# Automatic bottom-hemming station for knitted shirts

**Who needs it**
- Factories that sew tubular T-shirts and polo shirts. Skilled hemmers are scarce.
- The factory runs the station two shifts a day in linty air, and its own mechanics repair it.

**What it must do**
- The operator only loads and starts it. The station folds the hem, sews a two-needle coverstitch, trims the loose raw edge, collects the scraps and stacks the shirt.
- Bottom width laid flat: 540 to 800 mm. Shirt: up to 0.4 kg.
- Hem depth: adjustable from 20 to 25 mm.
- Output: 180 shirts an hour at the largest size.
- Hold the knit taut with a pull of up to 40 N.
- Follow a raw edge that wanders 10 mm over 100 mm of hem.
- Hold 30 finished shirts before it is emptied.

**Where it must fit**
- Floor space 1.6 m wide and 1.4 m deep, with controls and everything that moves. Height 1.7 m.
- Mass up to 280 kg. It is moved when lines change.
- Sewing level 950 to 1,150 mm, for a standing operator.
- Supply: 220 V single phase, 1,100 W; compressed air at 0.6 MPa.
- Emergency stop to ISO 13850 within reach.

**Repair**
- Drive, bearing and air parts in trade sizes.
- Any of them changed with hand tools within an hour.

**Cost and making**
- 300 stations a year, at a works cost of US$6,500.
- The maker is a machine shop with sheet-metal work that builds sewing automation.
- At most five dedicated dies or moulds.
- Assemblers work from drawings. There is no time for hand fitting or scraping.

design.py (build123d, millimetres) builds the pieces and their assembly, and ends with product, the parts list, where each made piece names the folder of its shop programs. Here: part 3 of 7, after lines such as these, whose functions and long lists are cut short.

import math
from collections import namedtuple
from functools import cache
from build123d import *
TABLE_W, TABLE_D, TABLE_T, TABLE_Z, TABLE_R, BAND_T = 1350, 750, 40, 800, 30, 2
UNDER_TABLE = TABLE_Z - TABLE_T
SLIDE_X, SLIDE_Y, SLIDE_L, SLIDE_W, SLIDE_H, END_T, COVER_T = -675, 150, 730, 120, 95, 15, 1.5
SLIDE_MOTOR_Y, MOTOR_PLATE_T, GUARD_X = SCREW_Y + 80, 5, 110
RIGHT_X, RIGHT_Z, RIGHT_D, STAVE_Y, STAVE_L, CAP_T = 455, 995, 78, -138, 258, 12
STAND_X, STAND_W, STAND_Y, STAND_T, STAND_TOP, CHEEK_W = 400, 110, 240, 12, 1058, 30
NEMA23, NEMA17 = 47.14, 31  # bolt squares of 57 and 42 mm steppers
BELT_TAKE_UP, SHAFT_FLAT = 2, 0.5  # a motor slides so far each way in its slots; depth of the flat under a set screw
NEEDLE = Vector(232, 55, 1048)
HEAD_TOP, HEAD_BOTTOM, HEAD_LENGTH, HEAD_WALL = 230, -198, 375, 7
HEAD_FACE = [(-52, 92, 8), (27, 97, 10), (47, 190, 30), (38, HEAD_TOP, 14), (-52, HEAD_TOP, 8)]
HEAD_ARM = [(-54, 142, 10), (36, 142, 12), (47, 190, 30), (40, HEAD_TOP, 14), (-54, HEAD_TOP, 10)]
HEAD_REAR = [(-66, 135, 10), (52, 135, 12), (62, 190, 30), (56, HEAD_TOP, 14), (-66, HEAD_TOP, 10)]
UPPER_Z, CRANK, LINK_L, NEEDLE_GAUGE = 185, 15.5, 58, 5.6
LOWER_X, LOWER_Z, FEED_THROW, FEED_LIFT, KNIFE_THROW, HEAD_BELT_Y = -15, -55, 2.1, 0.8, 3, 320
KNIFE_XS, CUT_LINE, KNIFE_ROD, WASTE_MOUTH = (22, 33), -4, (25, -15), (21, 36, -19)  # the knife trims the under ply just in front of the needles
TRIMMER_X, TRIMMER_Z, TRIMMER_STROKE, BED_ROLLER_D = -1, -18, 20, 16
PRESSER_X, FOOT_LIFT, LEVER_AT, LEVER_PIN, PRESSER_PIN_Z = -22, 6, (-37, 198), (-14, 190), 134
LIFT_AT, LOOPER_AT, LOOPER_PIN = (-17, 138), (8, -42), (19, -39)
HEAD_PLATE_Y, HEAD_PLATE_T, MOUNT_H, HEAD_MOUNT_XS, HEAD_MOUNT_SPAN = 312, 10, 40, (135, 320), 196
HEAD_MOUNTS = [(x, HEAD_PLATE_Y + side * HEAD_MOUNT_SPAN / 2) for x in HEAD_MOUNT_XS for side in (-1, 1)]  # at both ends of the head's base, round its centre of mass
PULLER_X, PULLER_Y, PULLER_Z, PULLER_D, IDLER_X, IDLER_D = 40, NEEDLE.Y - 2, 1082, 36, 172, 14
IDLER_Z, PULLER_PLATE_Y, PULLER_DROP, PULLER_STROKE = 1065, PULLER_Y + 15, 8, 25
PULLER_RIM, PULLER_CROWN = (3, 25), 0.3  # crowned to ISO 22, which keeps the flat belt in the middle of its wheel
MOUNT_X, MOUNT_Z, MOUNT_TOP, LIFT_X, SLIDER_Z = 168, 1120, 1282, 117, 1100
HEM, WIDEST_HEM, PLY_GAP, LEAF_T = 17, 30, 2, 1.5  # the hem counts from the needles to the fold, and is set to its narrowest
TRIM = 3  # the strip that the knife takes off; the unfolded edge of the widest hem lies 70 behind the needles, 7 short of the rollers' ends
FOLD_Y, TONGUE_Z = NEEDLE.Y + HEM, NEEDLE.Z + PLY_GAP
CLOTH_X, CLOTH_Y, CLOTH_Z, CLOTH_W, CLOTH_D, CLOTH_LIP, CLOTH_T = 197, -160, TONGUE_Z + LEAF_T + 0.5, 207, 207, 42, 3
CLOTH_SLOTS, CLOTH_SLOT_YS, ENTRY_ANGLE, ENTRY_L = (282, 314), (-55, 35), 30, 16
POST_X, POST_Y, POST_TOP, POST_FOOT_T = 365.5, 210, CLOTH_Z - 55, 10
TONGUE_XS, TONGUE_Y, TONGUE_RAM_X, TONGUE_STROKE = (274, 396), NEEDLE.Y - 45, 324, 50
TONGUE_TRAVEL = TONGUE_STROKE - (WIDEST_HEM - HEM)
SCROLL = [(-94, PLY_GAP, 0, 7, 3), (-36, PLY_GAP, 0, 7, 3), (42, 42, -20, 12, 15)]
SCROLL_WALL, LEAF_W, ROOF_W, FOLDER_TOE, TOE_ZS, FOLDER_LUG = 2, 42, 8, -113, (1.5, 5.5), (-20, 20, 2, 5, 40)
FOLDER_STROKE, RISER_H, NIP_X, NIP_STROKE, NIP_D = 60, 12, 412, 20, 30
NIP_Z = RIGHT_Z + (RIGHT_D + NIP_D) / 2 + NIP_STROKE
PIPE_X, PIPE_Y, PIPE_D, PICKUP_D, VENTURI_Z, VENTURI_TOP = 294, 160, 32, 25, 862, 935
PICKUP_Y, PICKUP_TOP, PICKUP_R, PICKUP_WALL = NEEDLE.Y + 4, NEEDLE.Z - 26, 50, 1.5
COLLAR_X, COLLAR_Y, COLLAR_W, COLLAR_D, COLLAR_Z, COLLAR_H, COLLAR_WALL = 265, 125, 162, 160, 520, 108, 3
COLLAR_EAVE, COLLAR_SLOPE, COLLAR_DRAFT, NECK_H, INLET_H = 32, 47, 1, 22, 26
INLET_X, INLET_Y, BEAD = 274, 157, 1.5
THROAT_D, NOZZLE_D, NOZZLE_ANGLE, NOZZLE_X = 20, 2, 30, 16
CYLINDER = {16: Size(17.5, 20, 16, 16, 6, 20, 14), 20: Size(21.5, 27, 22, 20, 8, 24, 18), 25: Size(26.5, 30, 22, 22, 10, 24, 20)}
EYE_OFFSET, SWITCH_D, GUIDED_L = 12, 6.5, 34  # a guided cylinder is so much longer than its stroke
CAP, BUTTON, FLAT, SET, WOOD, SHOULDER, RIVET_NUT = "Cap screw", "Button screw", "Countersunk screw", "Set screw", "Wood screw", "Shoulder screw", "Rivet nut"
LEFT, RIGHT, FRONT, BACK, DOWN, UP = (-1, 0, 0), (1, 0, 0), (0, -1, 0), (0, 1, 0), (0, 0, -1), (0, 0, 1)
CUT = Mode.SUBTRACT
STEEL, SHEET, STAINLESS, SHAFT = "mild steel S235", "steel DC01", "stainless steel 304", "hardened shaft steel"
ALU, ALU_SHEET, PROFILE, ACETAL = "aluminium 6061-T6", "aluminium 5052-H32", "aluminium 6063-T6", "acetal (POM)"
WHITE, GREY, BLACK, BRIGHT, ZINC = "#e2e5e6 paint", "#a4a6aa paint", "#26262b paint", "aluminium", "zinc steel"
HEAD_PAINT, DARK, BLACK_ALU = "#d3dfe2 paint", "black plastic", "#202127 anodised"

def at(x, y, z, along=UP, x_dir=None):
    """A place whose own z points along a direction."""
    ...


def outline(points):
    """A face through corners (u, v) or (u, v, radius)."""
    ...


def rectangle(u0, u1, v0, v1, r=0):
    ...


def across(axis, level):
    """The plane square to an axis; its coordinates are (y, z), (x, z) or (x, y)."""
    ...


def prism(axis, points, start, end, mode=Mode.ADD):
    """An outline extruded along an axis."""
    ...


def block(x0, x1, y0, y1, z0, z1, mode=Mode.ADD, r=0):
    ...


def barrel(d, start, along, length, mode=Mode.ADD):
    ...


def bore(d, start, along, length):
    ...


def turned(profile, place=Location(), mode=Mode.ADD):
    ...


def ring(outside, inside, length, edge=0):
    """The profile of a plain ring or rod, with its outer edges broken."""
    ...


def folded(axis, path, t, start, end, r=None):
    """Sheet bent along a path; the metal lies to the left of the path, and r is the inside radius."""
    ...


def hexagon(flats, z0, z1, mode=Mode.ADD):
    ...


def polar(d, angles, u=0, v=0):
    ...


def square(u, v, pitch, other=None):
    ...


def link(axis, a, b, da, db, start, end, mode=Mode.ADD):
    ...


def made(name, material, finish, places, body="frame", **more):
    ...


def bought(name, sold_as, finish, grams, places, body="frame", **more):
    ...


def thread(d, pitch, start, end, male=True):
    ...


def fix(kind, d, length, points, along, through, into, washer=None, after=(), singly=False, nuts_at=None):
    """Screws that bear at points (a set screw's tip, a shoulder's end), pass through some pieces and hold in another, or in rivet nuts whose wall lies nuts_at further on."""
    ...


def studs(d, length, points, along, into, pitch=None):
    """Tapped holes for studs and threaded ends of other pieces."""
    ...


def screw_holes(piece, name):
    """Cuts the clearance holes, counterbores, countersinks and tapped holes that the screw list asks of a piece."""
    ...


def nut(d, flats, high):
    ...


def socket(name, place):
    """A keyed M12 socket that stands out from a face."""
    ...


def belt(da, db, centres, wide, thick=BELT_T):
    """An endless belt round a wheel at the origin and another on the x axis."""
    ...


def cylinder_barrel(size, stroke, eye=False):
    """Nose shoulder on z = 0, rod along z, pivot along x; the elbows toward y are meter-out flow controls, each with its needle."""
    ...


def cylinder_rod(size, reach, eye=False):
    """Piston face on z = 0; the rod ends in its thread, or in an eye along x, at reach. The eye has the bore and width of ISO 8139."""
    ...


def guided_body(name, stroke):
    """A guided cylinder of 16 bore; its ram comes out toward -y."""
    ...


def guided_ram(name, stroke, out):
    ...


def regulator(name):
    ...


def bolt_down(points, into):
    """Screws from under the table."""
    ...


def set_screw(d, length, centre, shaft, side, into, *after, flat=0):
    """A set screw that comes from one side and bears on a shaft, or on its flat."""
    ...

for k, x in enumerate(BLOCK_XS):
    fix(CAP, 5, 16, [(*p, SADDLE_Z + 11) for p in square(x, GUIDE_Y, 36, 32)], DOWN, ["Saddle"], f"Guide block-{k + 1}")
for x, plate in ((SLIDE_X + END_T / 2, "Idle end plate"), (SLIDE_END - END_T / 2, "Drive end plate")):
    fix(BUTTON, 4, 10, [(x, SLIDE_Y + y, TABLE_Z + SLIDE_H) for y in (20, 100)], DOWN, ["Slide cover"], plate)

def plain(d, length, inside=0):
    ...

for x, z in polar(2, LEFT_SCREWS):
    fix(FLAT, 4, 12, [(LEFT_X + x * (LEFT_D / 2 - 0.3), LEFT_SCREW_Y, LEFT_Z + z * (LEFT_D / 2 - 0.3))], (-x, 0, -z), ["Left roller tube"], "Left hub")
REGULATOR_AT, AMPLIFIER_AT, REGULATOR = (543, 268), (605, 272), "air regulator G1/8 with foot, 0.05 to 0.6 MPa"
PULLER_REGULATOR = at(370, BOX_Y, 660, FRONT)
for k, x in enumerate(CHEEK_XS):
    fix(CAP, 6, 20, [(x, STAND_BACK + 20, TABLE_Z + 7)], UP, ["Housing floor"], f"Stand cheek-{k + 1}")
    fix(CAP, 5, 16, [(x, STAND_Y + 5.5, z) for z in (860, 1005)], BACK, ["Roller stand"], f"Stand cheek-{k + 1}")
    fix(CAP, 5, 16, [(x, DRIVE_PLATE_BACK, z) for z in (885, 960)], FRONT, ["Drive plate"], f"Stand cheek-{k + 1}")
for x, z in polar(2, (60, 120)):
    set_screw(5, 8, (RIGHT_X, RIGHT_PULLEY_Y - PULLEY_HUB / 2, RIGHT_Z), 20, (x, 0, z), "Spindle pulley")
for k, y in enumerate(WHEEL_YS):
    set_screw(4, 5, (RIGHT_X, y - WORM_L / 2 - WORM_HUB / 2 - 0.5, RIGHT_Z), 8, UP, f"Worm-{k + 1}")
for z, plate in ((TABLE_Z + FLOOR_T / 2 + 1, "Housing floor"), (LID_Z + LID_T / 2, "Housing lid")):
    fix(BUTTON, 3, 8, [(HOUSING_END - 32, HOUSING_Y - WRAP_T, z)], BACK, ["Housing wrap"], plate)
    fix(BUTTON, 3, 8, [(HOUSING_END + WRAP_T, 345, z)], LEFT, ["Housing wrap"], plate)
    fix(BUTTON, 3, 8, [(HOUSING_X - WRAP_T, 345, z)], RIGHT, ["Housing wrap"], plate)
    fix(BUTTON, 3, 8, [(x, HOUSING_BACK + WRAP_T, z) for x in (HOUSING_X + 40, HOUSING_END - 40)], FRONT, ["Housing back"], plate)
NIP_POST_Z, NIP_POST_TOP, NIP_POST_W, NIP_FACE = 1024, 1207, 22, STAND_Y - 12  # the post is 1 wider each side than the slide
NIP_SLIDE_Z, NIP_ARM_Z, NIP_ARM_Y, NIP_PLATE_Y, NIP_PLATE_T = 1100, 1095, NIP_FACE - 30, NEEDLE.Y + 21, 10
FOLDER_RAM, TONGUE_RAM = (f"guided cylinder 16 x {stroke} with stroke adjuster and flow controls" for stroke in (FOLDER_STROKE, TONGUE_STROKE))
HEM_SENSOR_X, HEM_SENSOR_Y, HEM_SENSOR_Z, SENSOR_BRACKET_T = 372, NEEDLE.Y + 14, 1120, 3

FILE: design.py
@bought("Hem sensor", "fibre sensor head for cloth thickness", "#1c1c22 plastic", 50, at(HEM_SENSOR_X, HEM_SENSOR_Y, HEM_SENSOR_Z), material="PBT")
def make_hem_sensor():
    with BuildPart() as sensor:  # sees the garment arrive and the seam come round
        prism("Y", [(-7, 20, 2), (-7, -14), (-18, -54, 2), (-4, -58, 2), (8, -16), (8, 20, 2)], -22, 0)
        screw_holes(sensor, "Hem sensor")
    return sensor.part


POST_FOOT, POST_FOOT_BOLTS = (343, 393, 140, 228), square(368, 184, 34, 68)
FOLDER_BODY_Y, FOLDER_BODY_Z, TONGUE_BODY = FOLD_Y + FOLDER_LUG[3] + 8 + FOLDER_STROKE, CLOTH_Z + RISER_H, Pos(TONGUE_RAM_X, TONGUE_Y - 8 - TONGUE_TRAVEL, CLOTH_Z - 32) * Rot(0, 0, 180)
CLOTH_ARM_Y, CLOTH_ARM_END, CLOTH_TOP = CLOTH_Y + 15, FOLDER_BODY_Y + FOLDER_STROKE + GUIDED_L, CLOTH_Z + CLOTH_T
NOTCH_YS = (TONGUE_Y - TONGUE_TRAVEL - 3, FOLD_Y + SCROLL[-1][1] + SCROLL_WALL + FOLDER_STROKE + 3)  # the tongue and the folder move in this notch of the arm
EDGE_SENSOR_AT, EDGE_REACH = Vector(POST_X - 12.5, NEEDLE.Y + CUT_LINE - TRIM, POST_TOP + 3), 31  # under the place of the raw edge
RAW_SENSOR_AT = Vector(POST_X + 12.5, POST_Y, RIGHT_Z - 29)  # 21 above the cloth that rises from under the sewing bed to the right roller


@made("Cloth foot", ALU, BLACK_ALU, at(POST_X, POST_Y, TABLE_Z))
def make_cloth_foot():
    x0, x1, y0, y1 = POST_FOOT
    with BuildPart() as foot:
        block(x0 - POST_X, x1 - POST_X, y0 - POST_Y, y1 - POST_Y, 0, POST_FOOT_T)
        screw_holes(foot, "Cloth foot")
    return foot.part


@made("Cloth post", ALU, BLACK_ALU, at(POST_X, POST_Y, TABLE_Z + POST_FOOT_T))
def make_cloth_post():
    with BuildPart() as post:
        block(-12.5, 12.5, -17.5, 17.5, 0, POST_TOP - TABLE_Z - POST_FOOT_T)
        screw_holes(post, "Cloth post")
    return post.part


@made("Cloth arm", ALU, BRIGHT, at(POST_X, CLOTH_ARM_Y, POST_TOP))
def make_cloth_arm():
    high = CLOTH_Z - POST_TOP
    with BuildPart() as arm:
        block(-12.5, 12.5, 0, CLOTH_ARM_END - CLOTH_ARM_Y, 0, high)
        block(-12.5, 12.5, *(y - CLOTH_ARM_Y for y in NOTCH_YS), high - 25, high, CUT)
        screw_holes(arm, "Cloth arm")
    return arm.part


def entry_edge(x, t, start, end):
    """The edge of a sheet that the cloth climbs onto from the right roller, turned down."""
    folded("Y", [(x - 12, 0), (x, 0), *polar(2 * ENTRY_L, [-ENTRY_ANGLE], x)], t, start, end)


@made("Cloth plate", STAINLESS, "chrome", at(CLOTH_X, CLOTH_Y, CLOTH_Z))
def make_cloth_plate():
    bed_x, bed_y = NEEDLE.X + 41 - CLOTH_X, NEEDLE.Y - 38 - CLOTH_Y
    with BuildPart() as plate:
        folded("X", [(0, -CLOTH_LIP), (0, 0), (CLOTH_D, 0)], CLOTH_T, 0, CLOTH_W - 5)
        entry_edge(CLOTH_W, CLOTH_T, 8, CLOTH_D)
        block(-10, bed_x, bed_y, CLOTH_D + 10, -1, CLOTH_T + 1, CUT, r=3)  # round the head's bed
        for x in CLOTH_SLOTS:
            link("Z", *((x - CLOTH_X, y - CLOTH_Y) for y in CLOTH_SLOT_YS), 5, 5, 0, CLOTH_T, CUT)  # the tongue's setting is seen through these
        screw_holes(plate, "Cloth plate")
    return plate.part


# The cloth runs over the plate and the tongue that stands out from under it. The folder's scroll curls the edge down and under the tongue, and its leaf hands it to the needle plate on the level.
# The stroke adjusters of the two cylinders set the hem. When the start of the seam comes round, the tongue draws back under the plate, 17 clear of the stitches, and the folder opens.
@made("Hem tongue", STAINLESS, "chrome", at(TONGUE_RAM_X, TONGUE_Y, TONGUE_Z), "tongue")
def make_hem_tongue():
    (left, right), deep = (x - TONGUE_RAM_X for x in TONGUE_XS), FOLD_Y - TONGUE_Y
    with BuildPart() as tongue:
        prism("Z", [(left, 6, 3), (right - 6, 6), (right - 6, deep), (left, deep, 6)], 0, LEAF_T)
        entry_edge(right, LEAF_T, 6, deep)
        folded("X", [(LEAF_T, -21), (LEAF_T, 0), (12, 0)], LEAF_T, -22, 22)
        screw_holes(tongue, "Hem tongue")
    return tongue.part


@bought("Tongue cylinder", TONGUE_RAM, BRIGHT, 330, TONGUE_BODY, material="aluminium")
def make_tongue_cylinder():
    return guided_body("Tongue cylinder", TONGUE_STROKE)


@bought("Tongue ram", TONGUE_RAM, "steel", 150, TONGUE_BODY, "tongue", material="steel")
def make_tongue_ram():
    return guided_ram("Tongue ram", TONGUE_STROKE, TONGUE_TRAVEL)


@bought("Edge sensor", "fibre sensor head on its bracket, 10 mm line, reflecting", "#1c1c22 plastic", 20, Pos(EDGE_SENSOR_AT), material="PBT")
def make_edge_sensor():
    with BuildPart() as sensor:  # looks up through the folder's leaf at the polished tongue
        block(-4, 0, -12, 12, 0, 24)
        block(-EDGE_REACH, 0, -4, 4, 16, 24)
        block(-EDGE_REACH - 6, 6 - EDGE_REACH, -10, 10, 16, 40, r=1)
        block(-EDGE_REACH - 2, 2 - EDGE_REACH, -5, 5, 39, 40, CUT)
        screw_holes(sensor, "Edge sensor")
    return sensor.part


@bought("Raw edge sensor", "fibre sensor head on its bracket, 40 mm line, reflecting", "#1c1c22 plastic", 30, Pos(RAW_SENSOR_AT), material="PBT")
def make_raw_edge_sensor():
    with BuildPart() as sensor:  # looks down from inside the loop at the unfolded edge, before the right roller takes it
        block(0, 4, -80, 12, 0, 12)
        block(0, 14, -120, -76, 0, 12, r=1)
        block(5, 9, -118, -78, 0, 1, CUT)
        screw_holes(sensor, "Raw edge sensor")
    return sensor.part


@made("Folder riser", ALU, BRIGHT, at(POST_X, NOTCH_YS[1], CLOTH_Z))
def make_folder_riser():
    with BuildPart() as riser:  # lifts the cylinder over the scroll
        block(-12.5, 12.5, 0, CLOTH_ARM_END - NOTCH_YS[1], 0, RISER_H)
        screw_holes(riser, "Folder riser")
    return riser.part


@bought("Folder cylinder", FOLDER_RAM, BRIGHT, 360, at(POST_X, FOLDER_BODY_Y, FOLDER_BODY_Z), material="aluminium")
def make_folder_cylinder():
    return guided_body("Folder cylinder", FOLDER_STROKE)


@bought("Folder ram", FOLDER_RAM, "steel", 160, at(POST_X, FOLDER_BODY_Y, FOLDER_BODY_Z), "folder", material="steel")
def make_folder_ram():
    return guided_ram("Folder ram", FOLDER_STROKE, FOLDER_STROKE)


def scroll(wall, front):
    """The room in which the cloth's edge curls, grown by a wall; it is open toward the front."""
    rows = [(x, [(front, floor - wall), (back + wall, floor - wall, r + wall), (back + wall, roof + wall, r + wall), (front, roof + wall)]) for x, back, floor, roof, r in SCROLL]
    return Solid.make_loft([(across("X", x) * outline(points)).outer_wire() for x, points in rows], ruled=True)


def folder_blank():
    x0, x1, y0, y1, top = FOLDER_LUG
    with BuildPart() as blank:
        add(scroll(SCROLL_WALL, -LEAF_W))
        prism("Y", [(x0, 6), (x1, 6), (x1, top, 4), (x0, top, 4)], y0, y1)
        add(scroll(0, -LEAF_W - 1), mode=CUT)
        block(SCROLL[0][0], SCROLL[-1][0], -LEAF_W, -ROOF_W, 3, top, CUT)
        block(FOLDER_TOE, SCROLL[0][0], PLY_GAP, PLY_GAP + SCROLL_WALL, *TOE_ZS)  # guides the fold over the bed, up to the presser foot
    return blank.part


def folder_window(bottom):
    """The edge sensor looks through the leaf, at every width of hem"""
    with BuildPart() as window:
        link("Z", *((EDGE_SENSOR_AT.X - EDGE_REACH - POST_X, EDGE_SENSOR_AT.Y - FOLD_Y + y) for y in (HEM - WIDEST_HEM, 2)), 5, 5, bottom, 0)
    return window.part


@made("Folder", STAINLESS, "chrome", at(POST_X, FOLD_Y, NEEDLE.Z), "folder")
def make_folder():
    with BuildPart() as folder:
        add(folder_blank())
        add(folder_window(-3), mode=CUT)
        screw_holes(folder, "Folder")
    return folder.part


fix(CAP, 5, 20, [(NIP_X, NIP_FACE, z) for z in (1033, 1049)], BACK, ["Nip post"], "Roller stand")
fix(CAP, 4, 16, [(NIP_X, STAND_Y, NIP_SLIDE_Z + z) for z in (6, 58)], FRONT, ["Nip post"], "Nip slide body")
fix(CAP, 3, 16, [(NIP_X, STAND_Y, NIP_POST_TOP - z) for z in (8, 26)], FRONT, ["Nip post"], "Pressure switch")
fix(CAP, 3, 10, [(NIP_X, NIP_ARM_Y - 6.5, NIP_ARM_Z + z) for z in (34, 52)], BACK, ["Nip arm"], "Nip slide table")
fix(CAP, 4, 16, [(NIP_X, NIP_PLATE_Y, NIP_ARM_Z + z) for z in (6, 16)], BACK, ["Nip plate"], "Nip arm")
fix(SHOULDER, 6, 16, [(RIGHT_X, NIP_PLATE_Y, NIP_Z)], BACK, [], "Nip plate", after=["Nip wheel"])
fix(BUTTON, 4, 10, [(NIP_X - NIP_POST_W / 2 - SENSOR_BRACKET_T, NIP_FACE + 6, HEM_SENSOR_Z + z) for z in (-6, 9)], RIGHT, ["Sensor bracket"], "Nip post")
fix(BUTTON, 3, 8, [(HEM_SENSOR_X, HEM_SENSOR_Y + SENSOR_BRACKET_T, HEM_SENSOR_Z + z) for z in (-8, 9)], FRONT, ["Sensor bracket"], "Hem sensor")
bolt_down(POST_FOOT_BOLTS, "Cloth foot")
fix(FLAT, 6, 25, [(POST_X, POST_Y + y, TABLE_Z) for y in (-9, 9)], UP, ["Cloth foot"], "Cloth post")
fix(CAP, 6, 60, [(POST_X, POST_Y + y, CLOTH_Z - 7) for y in (-9, 9)], DOWN, ["Cloth arm"], "Cloth post")
fix(FLAT, 3, 10, [(POST_X, y, CLOTH_TOP) for y in (-135, -105, -75, -45)], DOWN, ["Cloth plate"], "Cloth arm")  # flush with the sliding face
fix(CAP, 4, 35, [(POST_X + 12.5, y, TONGUE_BODY.position.Z + 5) for y in (-110, -50)], LEFT, ["Cloth arm"], "Tongue cylinder")
fix(BUTTON, 4, 8, [(TONGUE_RAM_X + x, TONGUE_Y + LEAF_T, TONGUE_BODY.position.Z + 16) for x in (-11, 11)], FRONT, ["Hem tongue"], "Tongue ram")
fix(CAP, 3, 12, [EDGE_SENSOR_AT + Vector(-4, y, 8) for y in (-7, 7)], RIGHT, ["Edge sensor"], "Cloth arm")
fix(CAP, 3, 12, [RAW_SENSOR_AT + Vector(4, y, 6) for y in (-7, 7)], LEFT, ["Raw edge sensor"], "Cloth post")
fix(CAP, 4, 50, [(POST_X + x, CLOTH_ARM_END - 7, FOLDER_BODY_Z + 28) for x in (-7, 7)], DOWN, ["Folder cylinder", "Folder riser"], "Cloth arm")
fix(BUTTON, 4, 10, [(POST_X + x, FOLD_Y + FOLDER_LUG[2], FOLDER_BODY_Z + 16) for x in (-11, 11)], BACK, ["Folder"], "Folder ram")


# ---------------------------------------------------------------- the bought sewing head
SEWING_HEAD = "cylinder-bed coverstitch head, 2 needles, 4000 rpm, differential feed, with left-hand cloth knife, lower puller roller, 550 W 220 V direct-drive servo, air foot lift and under-bed thread trimmer"
IN_HEAD = Pos(NEEDLE)
CRANK_PIN_Z = UPPER_Z + CRANK
WRIST_Z = CRANK_PIN_Z - LINK_L
FACE_Y, HEAD_BELT_D = -22, 44
BED_ROLLER_AT, SERVO_SOCKET = (IDLER_X - NEEDLE.X, -BED_ROLLER_D / 2), at(18, HEAD_LENGTH + 60, UPPER_Z - 42, DOWN)
FACE_SCREWS, FACE_STEP, FACE_CREASE = [(-44, 221), (16, 221), (14, 110), (-44, 103)], 3, [(-56, 148), (-4, 172), (52, 178)]
BED_COVER_SCREWS = [(-52, -20), (-52, -62), (-72, -62)]


def head_part(name, finish, grams, body="frame", places=IN_HEAD, material="steel"):
    return bought(name, SEWING_HEAD, finish, grams, places, body, material=material)


def head_arm(inset, start, end):
    """The arm, lofted from the face through the throat to the column."""
    rows = [(start, HEAD_FACE), (35, HEAD_FACE), (85, HEAD_ARM), (end, HEAD_REAR)]
    pulls = [(1, 1), (-1, 1), (-1, 0), (-1, -1), (1, -1)]
    wires = [(across("Y", y) * outline([(x + i * inset, z + j * inset, max(r - inset, 3)) for (x, z, r), (i, j) in zip(points, pulls)])).outer_wire() for y, points in rows]
    return Solid.make_loft(wires, ruled=True)


def head_bed(inset, start, end, mode=Mode.ADD):
    prism("Y", [(inset - 86, inset - 125, 42 - inset), (38 - inset, inset - 125, 42 - inset), (38 - inset, -inset, 2), (inset - 86, -inset, 12 - inset)], start, end, mode)


@head_part("Head casting", HEAD_PAINT, 41000, material="cast iron")
def make_head_casting():
    back = HEAD_LENGTH
    with BuildPart() as casting:
        add(head_arm(0, FACE_Y, back))
        prism("Y", rectangle(-54, -44, 117, 222, 2), -19, 31)  # pad for attachments
        block(-64, 50, 255, back - 1, -10, 180, r=16)
        block(-74, 74, 140, back + 1, HEAD_BOTTOM, -1, r=18)
        head_bed(0, -35, 160)
        for y in {y for _, y in HEAD_MOUNTS}:
            block(HEAD_MOUNT_XS[0] - NEEDLE.X - 18, HEAD_MOUNT_XS[1] - NEEDLE.X + 18, y - NEEDLE.Y - 18, y - NEEDLE.Y + 18, HEAD_BOTTOM, HEAD_BOTTOM + 14, r=16)
        block(-36, 30, 170, 340, HEAD_TOP - 2, HEAD_TOP + 4, r=12)  # top cover
        barrel(14, (0, 0, HEAD_TOP - 1), UP, 15)
        barrel(22, (8, 290, HEAD_TOP), UP, 12)  # oil sight dome
        add(head_arm(HEAD_WALL, FACE_Y - 1, back - 8), mode=CUT)
        block(-56, 42, 263, back - 9, -20, 170, CUT, r=8)
        block(-66, 66, 148, back - 8, HEAD_BOTTOM + 8, -9, CUT, r=10)
        head_bed(8, -27, 170, CUT)
        # Webs and bosses for the shafts' bushes
        block(-50, 20, 38, 58, 168, HEAD_TOP - 3)
        block(-82, 34, 40, 60, -75, -4)
        for x, z in ((0, UPPER_Z), (LOWER_X, LOWER_Z)):
            barrel(32, (x, back - 20, z), BACK, 19)
            bore(20, (x, 30, z), BACK, 35)
            bore(20, (x, back - 21, z), BACK, 25)
        block(16, 34, 19, 35, -100, -82)
        bore(6.06, (24, 27, -101), UP, 20)
        bore(8.06, (LEVER_AT[0], 30, LEVER_AT[1]), BACK, 35)
        block(-80, -58, -28, -13, -31, -19)
        bore(6.06, (-85.5, -18.5, -25), RIGHT, 30)
        bore(6.06, (TRIMMER_X, 39, TRIMMER_Z), BACK, 22)
        bore(8, (29, 90, TRIMMER_Z), RIGHT, 10)
        bore(6.06, (0, *LOOPER_AT), RIGHT, 36)
        bore(12, (0, 0, 80), UP, HEAD_TOP - 80)
        bore(8, (0, 0, HEAD_TOP), UP, 10)
        bore(14, (PRESSER_X, 0, 80), UP, 160)
        bore(6.06, (*LIFT_AT, 215), UP, 20)
        block(-40, 35, -22, 38, -3, 1, CUT, r=3)  # seat of the needle plate
        block(-34, 31, -17, 34, -10, 0, CUT, r=3)
        # The duct that takes the trimmed strip from under the knife out through the bed's side
        left, right, front = WASTE_MOUTH
        block(left - 2.5, 34, front - 3, CUT_LINE + 2.5, -40, -3)
        block(left, right, front, CUT_LINE + 0.05, -37, 0, CUT)
        block(right - 1, 39, front, CUT_LINE + 0.05, -37, -15, CUT)
        bore(6.06, (*KNIFE_ROD, -41), UP, 5)
        # Pocket and pin of the roller under the puller
        x, z = BED_ROLLER_AT
        block(x - 9, x + 9, -14.2, 10.2, -18, 1, CUT)
        barrel(6, (x, -15, z), BACK, 26)
        screw_holes(casting, "Head casting")
    return casting.part

@head_part("Face cover", HEAD_PAINT, 300, material="aluminium")
def make_face_cover():
    with BuildPart() as cover:
        prism("Y", HEAD_FACE, FACE_Y - 8, FACE_Y)
        fillet(cover.faces().sort_by(Axis.Y)[0].edges(), 3)
        with BuildSketch(across("Y", FACE_Y - 8)):  # below a curved crease the face steps back
            with BuildLine():
                ThreePointArc(*FACE_CREASE)
                Polyline(FACE_CREASE[-1], (FACE_CREASE[-1][0], 80), (FACE_CREASE[0][0], 80), FACE_CREASE[0])
            make_face()
        extrude(amount=FACE_STEP, dir=BACK, mode=CUT)
        for x, top in ((PRESSER_X - 6, 152), (-12, 138)):  # ribs over the presser bar and the needle bar
            link("Y", (x, 103), (x, top), 9, 9, FACE_Y - 7.5, FACE_Y - 4)
        barrel(40, (-16, FACE_Y - 8, 202), FRONT, 0.8)  # boss for the badge
        for x, z in FACE_SCREWS:
            bore(8, (x, FACE_Y - 8, z), BACK, 5)
    return cover.part


@head_part("Bed cover", HEAD_PAINT, 90, material="aluminium")
def make_bed_cover():
    with BuildPart() as cover:  # two doors on the bed's end, over the feed and the looper, and the differential feed's slide below them
        prism("Y", [(-84, -84, 3), (-61, -84, 2), (-61, -3, 2), (-84, -3, 10)], -37, -35)
        prism("Y", rectangle(-60, 34, -72, -3, 2), -37, -35)
        block(-62, -59, -36, -35, -70, -5)
        prism("Y", rectangle(-56, -20, -83, -71, 2), -41, -35)
        block(-52, -24, -41, -38, -81, -76, CUT)
        for x, z in BED_COVER_SCREWS:
            bore(8, (x, -37, z), BACK, 1.5)
    return cover.part


@head_part("Face screw", "blackened steel", 1.2, places=[IN_HEAD * at(x, y, z, FRONT) for y, spots in ((FACE_Y - 3, FACE_SCREWS), (-35.5, BED_COVER_SCREWS)) for x, z in spots])
def make_face_screw():
    with BuildPart() as screw:
        turned([(0, 0), (7.6, 0), (7.6, 3.5, 1), (0, 3.5)])
        block(-4, 4, -0.5, 0.5, 2, 4, CUT)
    return screw.part


@head_part("Face plug", "blackened steel", 7, places=IN_HEAD * at(-3, FACE_Y - 8 + FACE_STEP, 154, FRONT))
def make_face_plug():
    with BuildPart() as plug:
        turned([(0, 0), (21, 0), (21, 3, 1.5), (0, 3)])
        block(-1, 1, -11, 11, 1.5, 3, CUT)
    return plug.part


@head_part("Thread guides", "chrome", 450)
def make_thread_guides():
    with BuildPart() as guides:
        block(53, 58, 170, 320, 176, 204)
        prism("Y", [(52, 178), (52, 202), (70, 226, 8), (86, 200, 10), (78, 150, 8), (58, 122, 3), (56, 128), (72, 154), (76, 196), (68, 210), (58, 196), (58, 178)], 10, 70)  # take-up guard
        block(44, 57, 14, 175, 184, 196)
        for y, z in ((20, 170), (45, 185), (65, 160)):
            barrel(7, (70, y, z), RIGHT, 20)
        link("Y", (62, 118), (92, 166), 6, 11, 12, 18)  # thread release lever
        for x, y in ((50, 110), (56, 150)):
            barrel(5, (x, y, 190), UP, 78)
            barrel(12, (x, y, 248), UP, 8)
        block(56, 62, 300, 320, 40, 190)
        add(head_arm(0, FACE_Y, HEAD_LENGTH), mode=CUT)
    return guides.part


@head_part("Tension knob", "#c9ccd0 plastic", 30, places=[IN_HEAD * at(62, 310, z, RIGHT) for z in (60, 95, 130)], material="acetal")
def make_tension_knob():
    with BuildPart() as knob:
        turned([(0, 0), (24, 0), (24, 5), (10, 5), (10, 12), (22, 12), (19, 32, 3), (0, 32)])
    return knob.part


@head_part("Eye guard", "#e8eaec plastic", 25, material="PC")
def make_eye_guard():
    with BuildPart() as guard:
        prism("Y", [(30, 28, 2), (78, 28, 2), (70, 46, 4), (30, 46, 2)], -26, -4)
        prism("Y", [(31, 44), (37, 44), (22, 98), (16, 98)], -18, -10)
        add(head_arm(0, FACE_Y, HEAD_LENGTH), mode=CUT)
    return guard.part


@head_part("Head servo", BLACK, 3000)
def make_head_servo():
    with BuildPart() as servo:
        prism("Y", rectangle(-42, 42, UPPER_Z - 42, UPPER_Z + 42, 10), HEAD_LENGTH, HEAD_LENGTH + 92)
        bore(41, (0, HEAD_LENGTH + 9, UPPER_Z), BACK, 72)
        bore(12.2, (0, HEAD_LENGTH, UPPER_Z), BACK, 92)
        socket("Head servo", SERVO_SOCKET)
    return servo.part


@head_part("Shaft bush", "bronze", 35, places=[IN_HEAD * at(x, y, z, BACK) for x, z, front in ((0, UPPER_Z, 38), (LOWER_X, LOWER_Z, 40)) for y in (front, HEAD_LENGTH - 20)], material="bronze")
def make_shaft_bush():
    return plain(20, 20, 12.05)


@head_part("Needle bar bush", "bronze", 15, places=[IN_HEAD * Pos(0, 0, z) for z in (72, HEAD_TOP - 32)], material="bronze")
def make_needle_bar_bush():
    return plain(12, 32, 7.24)


@head_part("Presser bar bush", "bronze", 20, places=IN_HEAD * Pos(PRESSER_X, 0, 72), material="bronze")
def make_presser_bar_bush():
    return plain(14, 32, 9.05)


def belt_wheel(x, z):
    barrel(HEAD_BELT_D, (x, HEAD_BELT_Y - 1, z), BACK, 14)


@head_part("Upper shaft", "steel", 1700, "upper shaft")
def make_upper_shaft():
    with BuildPart() as shaft:
        barrel(12, (0, 30, UPPER_Z), BACK, HEAD_LENGTH + 70)
        barrel(43, (0, 22, UPPER_Z), BACK, 8)
        barrel(18, (0, 30, UPPER_Z), BACK, 7.9)
        barrel(7, (0, 12, CRANK_PIN_Z), BACK, 10)
        barrel(10, (0, 10, CRANK_PIN_Z), BACK, 2.8)
        belt_wheel(0, UPPER_Z)
        barrel(40, (0, HEAD_LENGTH + 10, UPPER_Z), BACK, 70)  # the servo's rotor
        turned([(0, 0), (60, 0), (72, 6, 4), (72, 22, 6), (0, 22)], at(0, HEAD_LENGTH + 93, UPPER_Z, BACK))  # handwheel
    return shaft.part


@head_part("Needle link", "blackened steel", 25, "needle link")
def make_needle_link():
    with BuildPart() as rod:
        link("Y", (0, CRANK_PIN_Z), (0, WRIST_Z), 15, 12, 13, 21.8)
        bore(7.04, (0, 13, CRANK_PIN_Z), BACK, 9)
        bore(6.04, (0, 13, WRIST_Z), BACK, 9)
    return rod.part


@head_part("Needle bar", "steel", 80, "needle bar")
def make_needle_bar():
    with BuildPart() as bar:
        barrel(7.2, (0, 0, 56), UP, 178)
        block(-7, 7, -7, 12.8, WRIST_Z - 6, WRIST_Z + 6, r=3)
        barrel(6, (0, 12, WRIST_Z), BACK, 9.5)
        block(-4, 4, -7, 7, 48, 58, r=1.5)  # needle clamp
        for side in (-1, 1):
            turned([(0, 17), (0.9, 20), (0.9, 39), (2, 42), (2, 49), (0, 49)], Pos(0, side * NEEDLE_GAUGE / 2, 0))
    return bar.part


@head_part("Presser bar", "chrome", 150, "presser")
def make_presser_bar():
    with BuildPart() as bar:
        barrel(9, (PRESSER_X, 0, 20), UP, 196)
        block(PRESSER_X - 8, PRESSER_X + 8, -11, 8, PRESSER_PIN_Z - 6, PRESSER_PIN_Z + 6, r=3)
        block(-44, PRESSER_X, -3, 3, PRESSER_PIN_Z - 4, PRESSER_PIN_Z + 4)
        barrel(5, (PRESSER_X, -10, PRESSER_PIN_Z), FRONT, 6)
        block(PRESSER_X - 8, PRESSER_X + 7, -7, 7, 3, 28, r=3)  # the foot's shank
        prism("Y", [(-36, 1), (10, 1, 6), (18.5, 7), (17, 8.5), (9, 4), (-14, 4), (-14, 11), (-36, 11, 3)], -9, 9)
        block(-2.5, 2.5, -5.5, 5.5, 0, 5, CUT, r=1)
    return bar.part


@head_part("Presser spring", "blackened steel", 12, places=IN_HEAD * Pos(PRESSER_X, 0, PRESSER_PIN_Z + 6))
def make_presser_spring():
    return plain(13, 64, 10)


@head_part("Pressure screw", "chrome", 40)
def make_pressure_screw():
    with BuildPart() as screw:
        turned([(9.06, 204), (14, 204), (14, HEAD_TOP), (20, HEAD_TOP), (20, HEAD_TOP + 5), (13, HEAD_TOP + 5), (13, 246), (18, 246), (18, 256, 2), (0, 256), (0, 228), (9.06, 228)], Pos(PRESSER_X, 0, 0))
    return screw.part


@head_part("Lift lever", "blackened steel", 90, "lift lever")
def make_lift_lever():
    x, z = LEVER_AT
    with BuildPart() as lever:
        link("Y", LEVER_AT, LEVER_PIN, 14, 10, -21, -16)
        barrel(5, (LEVER_PIN[0], -16, LEVER_PIN[1]), BACK, 5)
        barrel(8, (x, -16, z), BACK, 148)
        for y in (33, 58.1):
            barrel(12, (x, y, z), BACK, 4.9)
        prism("Y", rectangle(x - 6, -10, z - 5.5, z + 5.5, 2), 124, 132)
        prism("Y", rectangle(-23, -9, z - 2.53, z + 2.53), 124, 132, CUT)
    return lever.part


@head_part("Lift link", "blackened steel", 15, "lift link")
def make_lift_link():
    with BuildPart() as rod:
        link("Y", LEVER_PIN, (PRESSER_X, PRESSER_PIN_Z), 10, 10, -15.8, -11.2)
        for x, z in (LEVER_PIN, (PRESSER_X, PRESSER_PIN_Z)):
            bore(5.04, (x, -16, z), BACK, 5)
    return rod.part


@head_part("Lift cylinder", BRIGHT, 90, material="aluminium")
def make_lift_cylinder():
    x, y = LIFT_AT
    with BuildPart() as body:
        block(x - 16, x + 16, y - 16, y + 16, HEAD_TOP, HEAD_TOP + 26, r=4)
        bore(6.06, (x, y, HEAD_TOP), UP, 6)
        bore(25, (x, y, HEAD_TOP + 5), UP, 14)
    return body.part


@head_part("Lift piston", "steel", 25, "lift piston")
def make_lift_piston():
    x, y = LIFT_AT
    with BuildPart() as piston:
        turned([(0, LEVER_AT[1] - 4), (6, LEVER_AT[1] - 4), (6, HEAD_TOP + 6), (24.94, HEAD_TOP + 6), (24.94, HEAD_TOP + 12), (0, HEAD_TOP + 12)], Pos(x, y, 0))
        barrel(5, (x, y, LEVER_AT[1]), FRONT, 15)
    return piston.part


@head_part("Lower shaft", "steel", 550, "lower shaft")
def make_lower_shaft():
    with BuildPart() as shaft:
        barrel(12, (LOWER_X, -22, LOWER_Z), BACK, HEAD_LENGTH + 22)
        barrel(20, (LOWER_X, -22, LOWER_Z - FEED_THROW), BACK, 7)
        barrel(20, (LOWER_X, -14.5, LOWER_Z + FEED_LIFT), BACK, 7)
        barrel(20, (LOWER_X, 23, LOWER_Z + KNIFE_THROW), BACK, 8)
        for y in (35, 60.1):
            barrel(18, (LOWER_X, y, LOWER_Z), BACK, 4.9)
        belt_wheel(LOWER_X, LOWER_Z)
    return shaft.part


@head_part("Head belt", "black rubber", 30, places=IN_HEAD * at(0, HEAD_BELT_Y, UPPER_Z, BACK, (LOWER_X, 0, LOWER_Z - UPPER_Z)), material="rubber")
def make_head_belt():
    return belt(HEAD_BELT_D, HEAD_BELT_D, math.hypot(LOWER_X, LOWER_Z - UPPER_Z), 12)


# Four motions: one eccentric draws the carrier to and fro, the other lifts the dogs on it. They stand above the plate, and go with the cloth, while the needles are up.
FEED_DOGS, FEED_POST = ((-26, -8), (6, 16)), (-42, -11)


@head_part("Feed carrier", "blackened steel", 70, "feed")
def make_feed_carrier():
    with BuildPart() as carrier:
        prism("Y", [(-31, -70), (LOWER_X - 10.03, -70), (LOWER_X - 10.03, -38), (LOWER_X + 10.03, -38), (LOWER_X + 10.03, -70), (0, -70), (0, -20), (-48, -20), (-48, -34), (-31, -34)], -21.5, -15.5)
        barrel(6, (-82, -18.5, -25), RIGHT, 36)
        block(-48, -37, -16, -6, -34, -20)
        bore(5.06, (*FEED_POST, -34), UP, 14)
    return carrier.part


@head_part("Feed bar", "blackened steel", 80, "feed lift")
def make_feed_bar():
    z = LOWER_Z + FEED_LIFT
    with BuildPart() as bar:
        prism("Y", [(-28, z - 16), (5, z - 16), (5, -20), (16, -20), (16, -12), (-45, -12), (-45, -17), (-28, -17), (-28, z + 10.03), (-1.5, z + 10.03), (-1.5, z - 10.03), (-28, z - 10.03)], -14, -8)
        barrel(5, (*FEED_POST, -36), UP, 20)
        for x0, x1 in FEED_DOGS:
            block(x0, x1, -14, -8, -13, -4)
            teeth = [p for x in range(x1, x0, -2) for p in ((x, 0), (x - 1.6, FEED_LIFT))]
            prism("Y", [(x0, -6), (x1, -6), *teeth, (x0, 0)], -8.5, 8)
    return bar.part


# The hooked blade comes up on the garment's side and shears the under ply against the needle plate. The upper ply rides over its cover, and the fold passes behind it.
@head_part("Knife bar", "steel", 120, "knife")
def make_knife_bar():
    z, shank = LOWER_Z + KNIFE_THROW, WASTE_MOUTH[2] + 0.5
    with BuildPart() as bar:
        prism("Y", [(-31, z - 16), (27, z - 16), (27, z + 16), (-31, z + 16), (-31, z + 10.03), (0, z + 10.03), (0, z - 10.03), (-31, z - 10.03)], 24, 30)
        barrel(6, (24, 27, -99), UP, 40)
        block(5, 8, 16, 25, LOOPER_PIN[1] - 3, LOOPER_PIN[1] + 3)
        barrel(4, (0.8, *LOOPER_PIN), RIGHT, 5)
        block(21.5, 28.5, KNIFE_ROD[1] - 3.5, 25, z - 16, z - 8)
        barrel(6, (*KNIFE_ROD, z - 10), UP, -z - 2)
        prism("X", [(shank, -17), (shank + 2, -17), (shank + 2, 3.3), (CUT_LINE - 1.5, 3.3), (CUT_LINE, 2.3), (CUT_LINE, 4.7), (shank, 4.7, 1)], *KNIFE_XS)  # bevelled blade
    return bar.part


@head_part("Knife cover", "chrome", 6)
def make_knife_cover():
    left, right, front = WASTE_MOUTH
    with BuildPart() as cover:  # its nose parts the plies, and its end wall turns the strip down into the duct
        prism("Z", [(left - 1.5, front - 3), (right + 2, front - 3), (right + 2, -12, 3), (KNIFE_XS[1] + 1, CUT_LINE), (left - 1.5, CUT_LINE)], 0, 6)
        block(left, right + 3, front, 0, 0, 5.2, CUT)
    return cover.part


@head_part("Waste chute", "black rubber", 30, material="rubber")
def make_waste_chute():
    x, y, z, front = PIPE_X - NEEDLE.X, PICKUP_Y - NEEDLE.Y, PICKUP_TOP - NEEDLE.Z, WASTE_MOUTH[2]
    with BuildPart() as chute:  # soft, as the head floats on its mounts
        prism("Y", [(38, z - 16), (x + 16, z - 16, 14), (x + 16, z + 16, 14), (38, z + 16)], front - 4, y + 10)
        block(38, x, front, CUT_LINE, z - 10, z + 10, CUT)
        bore(PICKUP_D - 2 * PICKUP_WALL, (x, front, z), BACK, y - front)
        bore(PICKUP_D - 0.4, (x, y, z), BACK, 10)
    return chute.part


# At the end of the seam the trimmer's hook runs in over the looper, and draws the threads back across a fixed blade under the needle plate.
@head_part("Trimmer knife", "steel", 25, "trimmer")
def make_trimmer_knife():
    x, piston = TRIMMER_X, 65 + TRIMMER_STROKE
    with BuildPart() as knife:
        prism("Z", [(x, 12), (x + 2, 17), (x + 0.5, 16.5), (x + 0.5, 20), (x + 2, 21), (x + 2, 33), (x - 2, 33), (x - 2, 17)], -5, -4)
        block(x - 2, x + 2, 31, 33, TRIMMER_Z, -4)
        barrel(6, (x, 31, TRIMMER_Z), BACK, piston - 30)
        barrel(11.94, (x, piston, TRIMMER_Z), BACK, 6)
    return knife.part


@head_part("Trimmer cylinder", BRIGHT, 50, material="aluminium")
def make_trimmer_cylinder():
    with BuildPart() as body:  # 12 bore, returned by its spring
        block(TRIMMER_X - 9, 30, 60, 96, TRIMMER_Z - 8, TRIMMER_Z + 8)
        barrel(8, (30, 90, TRIMMER_Z), RIGHT, 14)
        bore(6.06, (TRIMMER_X, 60, TRIMMER_Z), BACK, 6)
        bore(12, (TRIMMER_X, 65, TRIMMER_Z), BACK, TRIMMER_STROKE + 6)
    return body.part


@head_part("Bed roller", "steel", 30, "bed roller", IN_HEAD * at(BED_ROLLER_AT[0], -14, BED_ROLLER_AT[1], BACK))
def make_bed_roller():
    return plain(BED_ROLLER_D, 24, 6.05)


@head_part("Looper", "chrome", 20, "looper")
def make_looper():
    (y, z), pin = LOOPER_AT, Vector(LOOPER_PIN)
    way = (pin - Vector(LOOPER_AT)).normalized()
    with BuildPart() as looper:
        link("X", LOOPER_AT, (11, -11), 12, 4, 1.4, 4.4)
        link("X", LOOPER_AT, pin + way, 12, 7, 1.4, 4.4)
        link("X", pin - way * 1.5, pin + way * 8, 4.06, 4.06, 1.4, 4.4, CUT)
        prism("X", [(-7, -10), (-3, -11.2), (12, -11.2), (12, -8.8), (-3, -9)], 1.4, 2.9)
        barrel(6, (4, y, z), RIGHT, 31.9)
        barrel(10, (26, y, z), RIGHT, 3.9)
    return looper.part


@head_part("Needle plate", "chrome", 90)
def make_needle_plate():
    with BuildPart() as plate:
        block(-40, 35, -22, 38, -3, 0, r=3)
        for x0, x1 in FEED_DOGS:
            block(x0 - 2.5, x1 + 2.5, -9, 8.5, -3, 0, CUT)
        block(-1, 1, -4.5, 4.5, -3, 0, CUT)
        block(*WASTE_MOUTH, CUT_LINE + 0.05, -3, 0, CUT)  # its rear side is the lower cutting edge
        prism("X", [(12, -3.95), (13.5, -3), (22, -3), (22, -3.95)], TRIMMER_X - 2, TRIMMER_X + 2)  # the trimmer's fixed blade
    return plate.part


@made("Head plate", STEEL, BLACK, at(NEEDLE.X, HEAD_PLATE_Y, TABLE_Z))
def make_head_plate():
    (left, right), half = (x - NEEDLE.X for x in HEAD_MOUNT_XS), HEAD_MOUNT_SPAN / 2 + 25
    with BuildPart() as plate:
        block(left - 20, right + 20, -half, half, 0, HEAD_PLATE_T, r=12)
        block(-55, 55, -50, 50, 0, HEAD_PLATE_T, CUT, r=12)
        screw_holes(plate, "Head plate")
    return plate.part


@bought("Rubber mount", "rubber mount 40 x 40, 70 Shore A, M8 stud and thread", "black rubber", 95, [at(x, y, TABLE_Z + HEAD_PLATE_T) for x, y in HEAD_MOUNTS], material="rubber", threads=[thread(8, 1.25, (0, 0, 0), (0, 0, -9))])
def make_rubber_mount():
    with BuildPart() as mount:
        turned([(0, -9), (8, -9), (8, 0), (40, 0), (40, 4), (33, MOUNT_H / 2, 30), (40, MOUNT_H - 4), (40, MOUNT_H), (0, MOUNT_H)])
        screw_holes(mount, "Rubber mount")
    return mount.part


LAMP, LAMP_AT = "gooseneck LED lamp with screw-on foot, 24 V 3 W", NEEDLE + Vector(-30, 82, HEAD_TOP)
LAMP_END = Vector(116, 0, 66)


@bought("Lamp neck", LAMP, "#24252a plastic", 110, Pos(LAMP_AT), material="steel")
def make_lamp_neck():
    with BuildPart() as neck:
        with BuildLine():
            Spline((4, 0, 8), (54, 0, 44), LAMP_END, tangents=((1, 0, 0.45), RIGHT))
        with BuildSketch(Plane((4, 0, 8), z_dir=(1, 0, 0.45))):
            Circle(4)
        sweep()
        barrel(8, LAMP_END, RIGHT, 8)
        turned([(0, 0), (26, 0), (26, 16, 4), (0, 16)])
        block(-8, 8, -25, 25, 0, 3, r=5)  # foot
        screw_holes(neck, "Lamp neck")
    return neck.part


@bought("Lamp head", LAMP, "#e4e4ea plastic", 40, at(*(LAMP_AT + LAMP_END), RIGHT), material="PC")
def make_lamp_head():
    with BuildPart() as lamp:
        turned([(0, 8), (8, 8), (8, 0), (12, 0), (13, 9), (22, 12), (22, 96, 3), (0, 96)])
    return lamp.part


bolt_down(square(NEEDLE.X, HEAD_PLATE_Y, 160, 120), "Head plate")
fix(BUTTON, 4, 10, [LAMP_AT + Vector(0, y, 3) for y in (-19, 19)], DOWN, ["Lamp neck"], "Head casting")
studs(8, 9, [(x, y, TABLE_Z + HEAD_PLATE_T) for x, y in HEAD_MOUNTS], DOWN, "Head plate")
fix(CAP, 8, 25, [(x, y, NEEDLE.Z + HEAD_BOTTOM + 14) for x, y in HEAD_MOUNTS], DOWN, ["Head casting"], "Rubber mount")


# ---------------------------------------------------------------- belt puller behind the presser foot
MOUNT_FACE, SLIDER_X, MINI_BLOCK_Z, PULLER_BELT_T = NEEDLE.X - 54, MOUNT_X - 23, 1173, 1.5
PULLER_CYLINDER_Z, PULLER_ROD_REACH = MOUNT_TOP + 10, 80
PULLER_PISTON_Z = PULLER_CYLINDER_Z + CYLINDER[16].cap_l + PULLER_DROP
PULLER_LINK_L = PULLER_PISTON_Z - PULLER_ROD_REACH + 12 - SLIDER_Z - 14
MINI_RAIL, PULLER_RAM = "miniature rail guide 12 with block", "air cylinder ISO 6432 16 x 25 with flow controls"


@made("Puller mount", ALU, BRIGHT, at(MOUNT_X, PULLER_Y, MOUNT_Z))
def make_puller_mount():
    with BuildPart() as mount:
        block(0, MOUNT_FACE - MOUNT_X, -17, 33, 0, MOUNT_TOP - MOUNT_Z)
        screw_holes(mount, "Puller mount")
    return mount.part


@made("Cylinder shelf", ALU, BRIGHT, at(LIFT_X, PULLER_Y, MOUNT_TOP))
def make_cylinder_shelf():
    with BuildPart() as shelf:
        prism("Z", [(-18, -17, 6), (MOUNT_FACE - LIFT_X, -17), (MOUNT_FACE - LIFT_X, 33), (40, 33, 5), (-18, 17, 6)], 0, 10)
        bore(16.5, (0, 0, 0), UP, 10)
        screw_holes(shelf, "Cylinder shelf")
    return shelf.part


@bought("Puller rail", MINI_RAIL, "steel", 78, at(MOUNT_X, PULLER_Y, MOUNT_Z + 2), material="steel")
def make_puller_rail():
    with BuildPart() as rail:
        prism("Z", [(0, -6), (0, 6), (-4, 6), (-5, 5), (-6, 6), (-8, 6), (-8, -6), (-6, -6), (-5, -5), (-4, -6)], 0, 120)
        screw_holes(rail, "Puller rail")
    return rail.part


@bought("Puller block", MINI_RAIL, "steel", 54, at(MOUNT_X, PULLER_Y, MINI_BLOCK_Z), "puller", material="steel")
def make_puller_block():
    with BuildPart() as runner:
        block(-13, -3, -13.5, 13.5, -22.5, 22.5)
        prism("Z", [(0, -6.03), (0, 6.03), (-4, 6.03), (-5, 5.03), (-6, 6.03), (-8.03, 6.03), (-8.03, -6.03), (-6, -6.03), (-5, -5.03), (-4, -6.03)], -23, 23, CUT)
        screw_holes(runner, "Puller block")
    return runner.part


@made("Puller slider", ALU, BRIGHT, at(SLIDER_X, PULLER_Y, SLIDER_Z), "puller")
def make_puller_slider():
    with BuildPart() as slider:
        prism("Y", [(-40, 0), (10, 0), (10, 92), (0, 92), (0, 14, 5), (-40, 14)], -15, 15)
        screw_holes(slider, "Puller slider")
    return slider.part


@bought("Puller cylinder", PULLER_RAM, "chrome", 70, at(LIFT_X, PULLER_Y, PULLER_CYLINDER_Z, DOWN, FRONT), material="aluminium", threads=[thread(16, 1.5, (0, 0, 16), (0, 0, 0))])
def make_puller_cylinder():
    return cylinder_barrel(16, PULLER_STROKE)


@bought("Puller piston", PULLER_RAM, "steel", 20, at(LIFT_X, PULLER_Y, PULLER_PISTON_Z, DOWN), "puller", material="steel", threads=[thread(6, 1, (0, 0, PULLER_ROD_REACH), (0, 0, PULLER_ROD_REACH - 16))])
def make_puller_piston():
    return cylinder_rod(16, PULLER_ROD_REACH)


@bought("Puller cylinder nut", "nose nut M16x1.5, ISO 6432", "steel", 10, at(LIFT_X, PULLER_Y, MOUNT_TOP - 5), material="steel", threads=[thread(16, 1.5, (0, 0, 0), (0, 0, 5), male=False)])
def make_puller_cylinder_nut():
    return nut(16, 22, 5)


@bought("Puller rod nut", "ISO4035 M6", None, None, at(LIFT_X, PULLER_Y, SLIDER_Z + 14 + PULLER_LINK_L), "puller")  # locks the height of the belt
def make_puller_rod_nut():
    return nut(6, 10, 3)


@made("Puller link", STAINLESS, "steel", at(LIFT_X, PULLER_Y, SLIDER_Z + 14), "puller")
def make_puller_link():
    with BuildPart() as rod:
        turned(ring(12, 0, PULLER_LINK_L))
        screw_holes(rod, "Puller link")
    return rod.part


@made("Puller plate", ALU, BRIGHT, at(PULLER_X, PULLER_PLATE_Y, PULLER_Z), "puller")
def make_puller_plate():
    with BuildPart() as plate:
        prism("Y", [(-23, -22, 5), (141, -22, 3), (141, -6, 5), (115, 18, 5), (115, 54, 3), (14, 54, 3), (14, 23, 3), (-23, 23, 5)], 0, MOTOR_PLATE_T)
        bore(22.3, (0, 0, 0), BACK, MOTOR_PLATE_T)  # pilot of a 42 mm stepper
        screw_holes(plate, "Puller plate")
    return plate.part


@made("Puller wheel", ALU, BLACK_ALU, at(PULLER_X, PULLER_PLATE_Y - 1, PULLER_Z, FRONT), "puller wheel")
def make_puller_wheel():
    (back, front), edge = PULLER_RIM, PULLER_D - 2 * PULLER_CROWN
    with BuildPart() as wheel:
        turned([(5.02, 0), (47, 0), (48, 0.5), (48, back), (edge, back), (edge, front), (PULLER_D - 2, 26), (26, 26), (26, 21), (5.02, 21)])
        with BuildSketch(Plane.XZ):
            with BuildLine():
                crown = ThreePointArc((edge / 2, back), (PULLER_D / 2, (back + front) / 2), (edge / 2, front))
                Line(crown @ 1, crown @ 0)
            make_face()
        revolve(axis=Axis.Z)
        screw_holes(wheel, "Puller wheel")
    return wheel.part


@made("Puller idler", ACETAL, DARK, at(IDLER_X, PULLER_PLATE_Y - 0.2, IDLER_Z, FRONT), "puller idler")
def make_puller_idler():
    with BuildPart() as idler:
        turned(ring(IDLER_D, 6.1, 24.7, 0.5))
    return idler.part


@bought("Idler nut", "ISO4032 M5", None, None, at(IDLER_X, PULLER_PLATE_Y + MOTOR_PLATE_T, IDLER_Z, BACK), "puller")
def make_idler_nut():
    return nut(5, 8, 4.7)


# The belt is stretched 1.7% over its wheels. It is the face that draws the cloth, so it stays bare; its motor gives 13 N and stalls at 26 N.
# Its regulator is set to 0.1 MPa: with its weight it presses 31 N onto the free roller in the head's bed, rides over seams on the air, and loses 5 N to friction.
@bought("Puller belt", "endless elastic flat belt 340 x 20 x 1.5, polyurethane", "black rubber", 13,
        at(PULLER_X, PULLER_Y + 10.5, PULLER_Z, FRONT, (IDLER_X - PULLER_X, 0, IDLER_Z - PULLER_Z)), "puller", material="rubber")
def make_puller_belt():
    return belt(PULLER_D, IDLER_D, math.hypot(IDLER_X - PULLER_X, IDLER_Z - PULLER_Z), 20, PULLER_BELT_T)


@bought("Puller regulator", REGULATOR, BRIGHT, 130, PULLER_REGULATOR, material="aluminium")
def make_puller_regulator():
    return regulator("Puller regulator")


@made("Puller guard", STAINLESS, "steel", at(SLIDER_X, PULLER_Y - 15, SLIDER_Z), "puller")
def make_puller_guard():
    with BuildPart() as guard:
        prism("Y", [(-36, -40, 3), (42, -40, 2), (14, 14, 3), (-36, 14, 3)], -COVER_T, 0)
        screw_holes(guard, "Puller guard")
    return guard.part


@bought("Puller junction box", "junction box 46 x 36 x 26 with plug sockets", "#c2c0c4 plastic", 40, at(80, PULLER_PLATE_Y, 1120), "puller", material="ABS")
def make_puller_junction_box():
    with BuildPart() as box:
        prism("Y", rectangle(-23, 23, -18, 18, 4), -26, 0)
        for x in (-12, 10):
            barrel(9, (x, -13, 18), UP, 8)
        screw_holes(box, "Puller junction box")
    return box.part


fix(CAP, 6, 12, [(MOUNT_X + 6, PULLER_Y + 24, z) for z in (1215, 1258)], RIGHT, ["Puller mount"], "Head casting")
fix(CAP, 3, 10, [(MOUNT_X - 3.5, PULLER_Y, MOUNT_Z + z) for z in range(12, 120, 25)], RIGHT, ["Puller rail"], "Puller mount")
fix(CAP, 3, 10, [(SLIDER_X + 3.5, y, z) for y, z in square(PULLER_Y, MINI_BLOCK_Z, 20)], RIGHT, ["Puller slider"], "Puller block")
fix(CAP, 5, 20, [(MOUNT_X + 5, PULLER_Y + y, MOUNT_TOP + 10) for y in (-9, 12)], DOWN, ["Cylinder shelf"], "Puller mount")
fix(CAP, 6, 16, [(LIFT_X, PULLER_Y, SLIDER_Z + 6.5)], UP, ["Puller slider"], "Puller link")
studs(6, 12, [(LIFT_X, PULLER_Y, SLIDER_Z + 14 + PULLER_LINK_L)], DOWN, "Puller link")
fix(CAP, 4, 12, [(x, PULLER_PLATE_Y + MOTOR_PLATE_T, z) for x, z in ((SLIDER_X - 12, SLIDER_Z + 7), (SLIDER_X + 5, SLIDER_Z + 28))], FRONT, ["Puller plate"], "Puller slider")
fix(FLAT, 3, 10, [(x, PULLER_PLATE_Y, z) for x, z in square(PULLER_X, PULLER_Z, NEMA17)], BACK, ["Puller plate"], "Stepper 42 stator-2")
fix(SHOULDER, 5, 25, [(IDLER_X, PULLER_PLATE_Y, IDLER_Z)], BACK, [], "Puller plate", after=["Puller idler"])
fix(BUTTON, 3, 8, [(SLIDER_X + x, PULLER_Y - 15 - COVER_T, SLIDER_Z + 7) for x in (-15, 4)], BACK, ["Puller guard"], "Puller slider")
fix(CAP, 3, 10, [(x, PULLER_PLATE_Y + MOTOR_PLATE_T, 1122) for x in (66, 94)], FRONT, ["Puller plate"], "Puller junction box")
set_screw(4, 10, (PULLER_X, PULLER_Y + 2, PULLER_Z), 5, LEFT, "Puller wheel", flat=SHAFT_FLAT)


# ---------------------------------------------------------------- waste line
COLLAR_TOP, PIPE_Z, PICKUP_Z, THROTTLE_AT = COLLAR_Z + COLLAR_H, COLLAR_Z + COLLAR_H + 4, VENTURI_TOP - 15, (330, 906)
# Air passes the throttle and leaves a slanted nozzle down the throat: 70 L/min draw about 20 m/s through the pickup tube, and 30 through the mouth under the knife
NOZZLE_WAY = -Vector(math.sin(math.radians(NOZZLE_ANGLE)), 0, math.cos(math.radians(NOZZLE_ANGLE)))
NOZZLE_REACH = (THROTTLE_AT[1] - VENTURI_TOP) / NOZZLE_WAY.Z
NOZZLE_MOUTH = Vector(NOZZLE_X, 0, THROTTLE_AT[1] - VENTURI_Z) - NOZZLE_WAY * NOZZLE_REACH


@made("Venturi", ALU, "#a9a6a4 anodised", at(PIPE_X, PIPE_Y, VENTURI_Z))
def make_venturi():
    high, (x, z) = VENTURI_TOP - VENTURI_Z, (THROTTLE_AT[0] - PIPE_X, THROTTLE_AT[1] - VENTURI_Z)
    with BuildPart() as venturi:
        prism("Y", [(-22, 0), (22, 0), (22, 26, 7), (52, 26), (52, high), (-22, high)], -22, 22)
        bore(PIPE_D + 0.3, (0, 0, 0), UP, 18)
        bore(PICKUP_D + 0.3, (0, 0, high), DOWN, 15)
        bore(THROAT_D, (0, 0, 0), UP, high)
        screw_holes(venturi, "Venturi")
        turned([(0, 0), (5, 0), (5, 54 - NOZZLE_X), (0, 55.5 - NOZZLE_X)], at(52, 0, z, LEFT), CUT)
        turned([(0, -3), (5, -3), (5, 1.5), (4.2, 1.5), (4.2, NOZZLE_REACH), (NOZZLE_D, NOZZLE_REACH + 0.6), (NOZZLE_D, NOZZLE_REACH + 16), (0, NOZZLE_REACH + 16)], at(*NOZZLE_MOUTH, NOZZLE_WAY), CUT)
        bore(9, (x, -22, z), BACK, 27)
    return venturi.part


@bought("Throttle", "needle throttle cartridge M10x1 with knob", "blackened steel", 25, at(THROTTLE_AT[0], PIPE_Y - 22, THROTTLE_AT[1], FRONT), material="brass", threads=[thread(10, 1, (0, 0, -8), (0, 0, 0))])
def make_throttle():
    with BuildPart() as throttle:
        turned([(0, -21.5), (8.6, -21.5), (8.6, -8), (10, -8), (10, 0), (16, 0), (16, 8), (29, 8), (29, 20, 2), (22, 20), (22, 17), (9, 17), (9, 20), (0, 20)])
    return throttle.part


@bought("Venturi fitting", "push-in fitting M6 for 6 mm tube", "chrome", 5, at(PIPE_X + 52, PIPE_Y, THROTTLE_AT[1], RIGHT), material="brass", threads=[thread(6, 1, (0, 0, 0), (0, 0, -5))])
def make_venturi_fitting():
    with BuildPart() as fitting:
        hexagon(10, 0, 5)
        turned([(0, -5), (6, -5), (6, 5), (10, 5), (10, 16), (0, 16)])
        turned([(0, -5), (3.5, -5), (3.5, 4), (6, 4), (6, 16), (0, 16)], mode=CUT)
    return fitting.part


@made("Waste pipe", STAINLESS, "#4a4a4e paint", at(PIPE_X, PIPE_Y, PIPE_Z))
def make_waste_pipe():
    return plain(PIPE_D, VENTURI_Z + 18 - PIPE_Z, PIPE_D - 3)


@made("Pickup tube", STAINLESS, "steel", at(PIPE_X, PIPE_Y, PICKUP_Z))
def make_pickup_tube():
    high = PICKUP_TOP - PICKUP_Z
    with BuildPart() as tube:  # from the knife's chute back over the garment's edge, and down behind it
        with BuildLine():
            FilletPolyline((0, 0, 0), (0, 0, high), (0, PICKUP_Y - PIPE_Y, high), radius=PICKUP_R)
        with BuildSketch():
            Circle(PICKUP_D / 2)
            Circle(PICKUP_D / 2 - PICKUP_WALL, mode=CUT)
        sweep()
    return tube.part


def table_flange(name, d):
    with BuildPart() as flange:
        turned([(d + 0.3, 0), (d + 43, 0), (d + 44, 0.5), (d + 44, 6), (d + 16, 6), (d + 16, 29), (d + 14, 30), (d + 0.3, 30)])
        screw_holes(flange, name)
    return flange.part


@made("Pipe flange", ALU, BRIGHT, at(PIPE_X, PIPE_Y, UNDER_TABLE, DOWN))
def make_pipe_flange():
    return table_flange("Pipe flange", PIPE_D)


@made("Collar inlet", ACETAL, DARK, at(INLET_X, INLET_Y, COLLAR_TOP))
def make_collar_inlet():
    centre = (PIPE_X - INLET_X, PIPE_Y - INLET_Y)
    with BuildPart() as inlet:
        barrel(80, (0, 0, 0), UP, INLET_H)
        bore(PIPE_D + 0.3, (*centre, 4), UP, INLET_H)
        bore(PIPE_D - 4, (*centre, 0), UP, 4)
        screw_holes(inlet, "Collar inlet")
    return inlet.part


COLLAR_FRONT = Plane((0, -COLLAR_D / 2, COLLAR_EAVE), RIGHT, (0, -math.sin(math.radians(COLLAR_SLOPE)), math.cos(math.radians(COLLAR_SLOPE))))
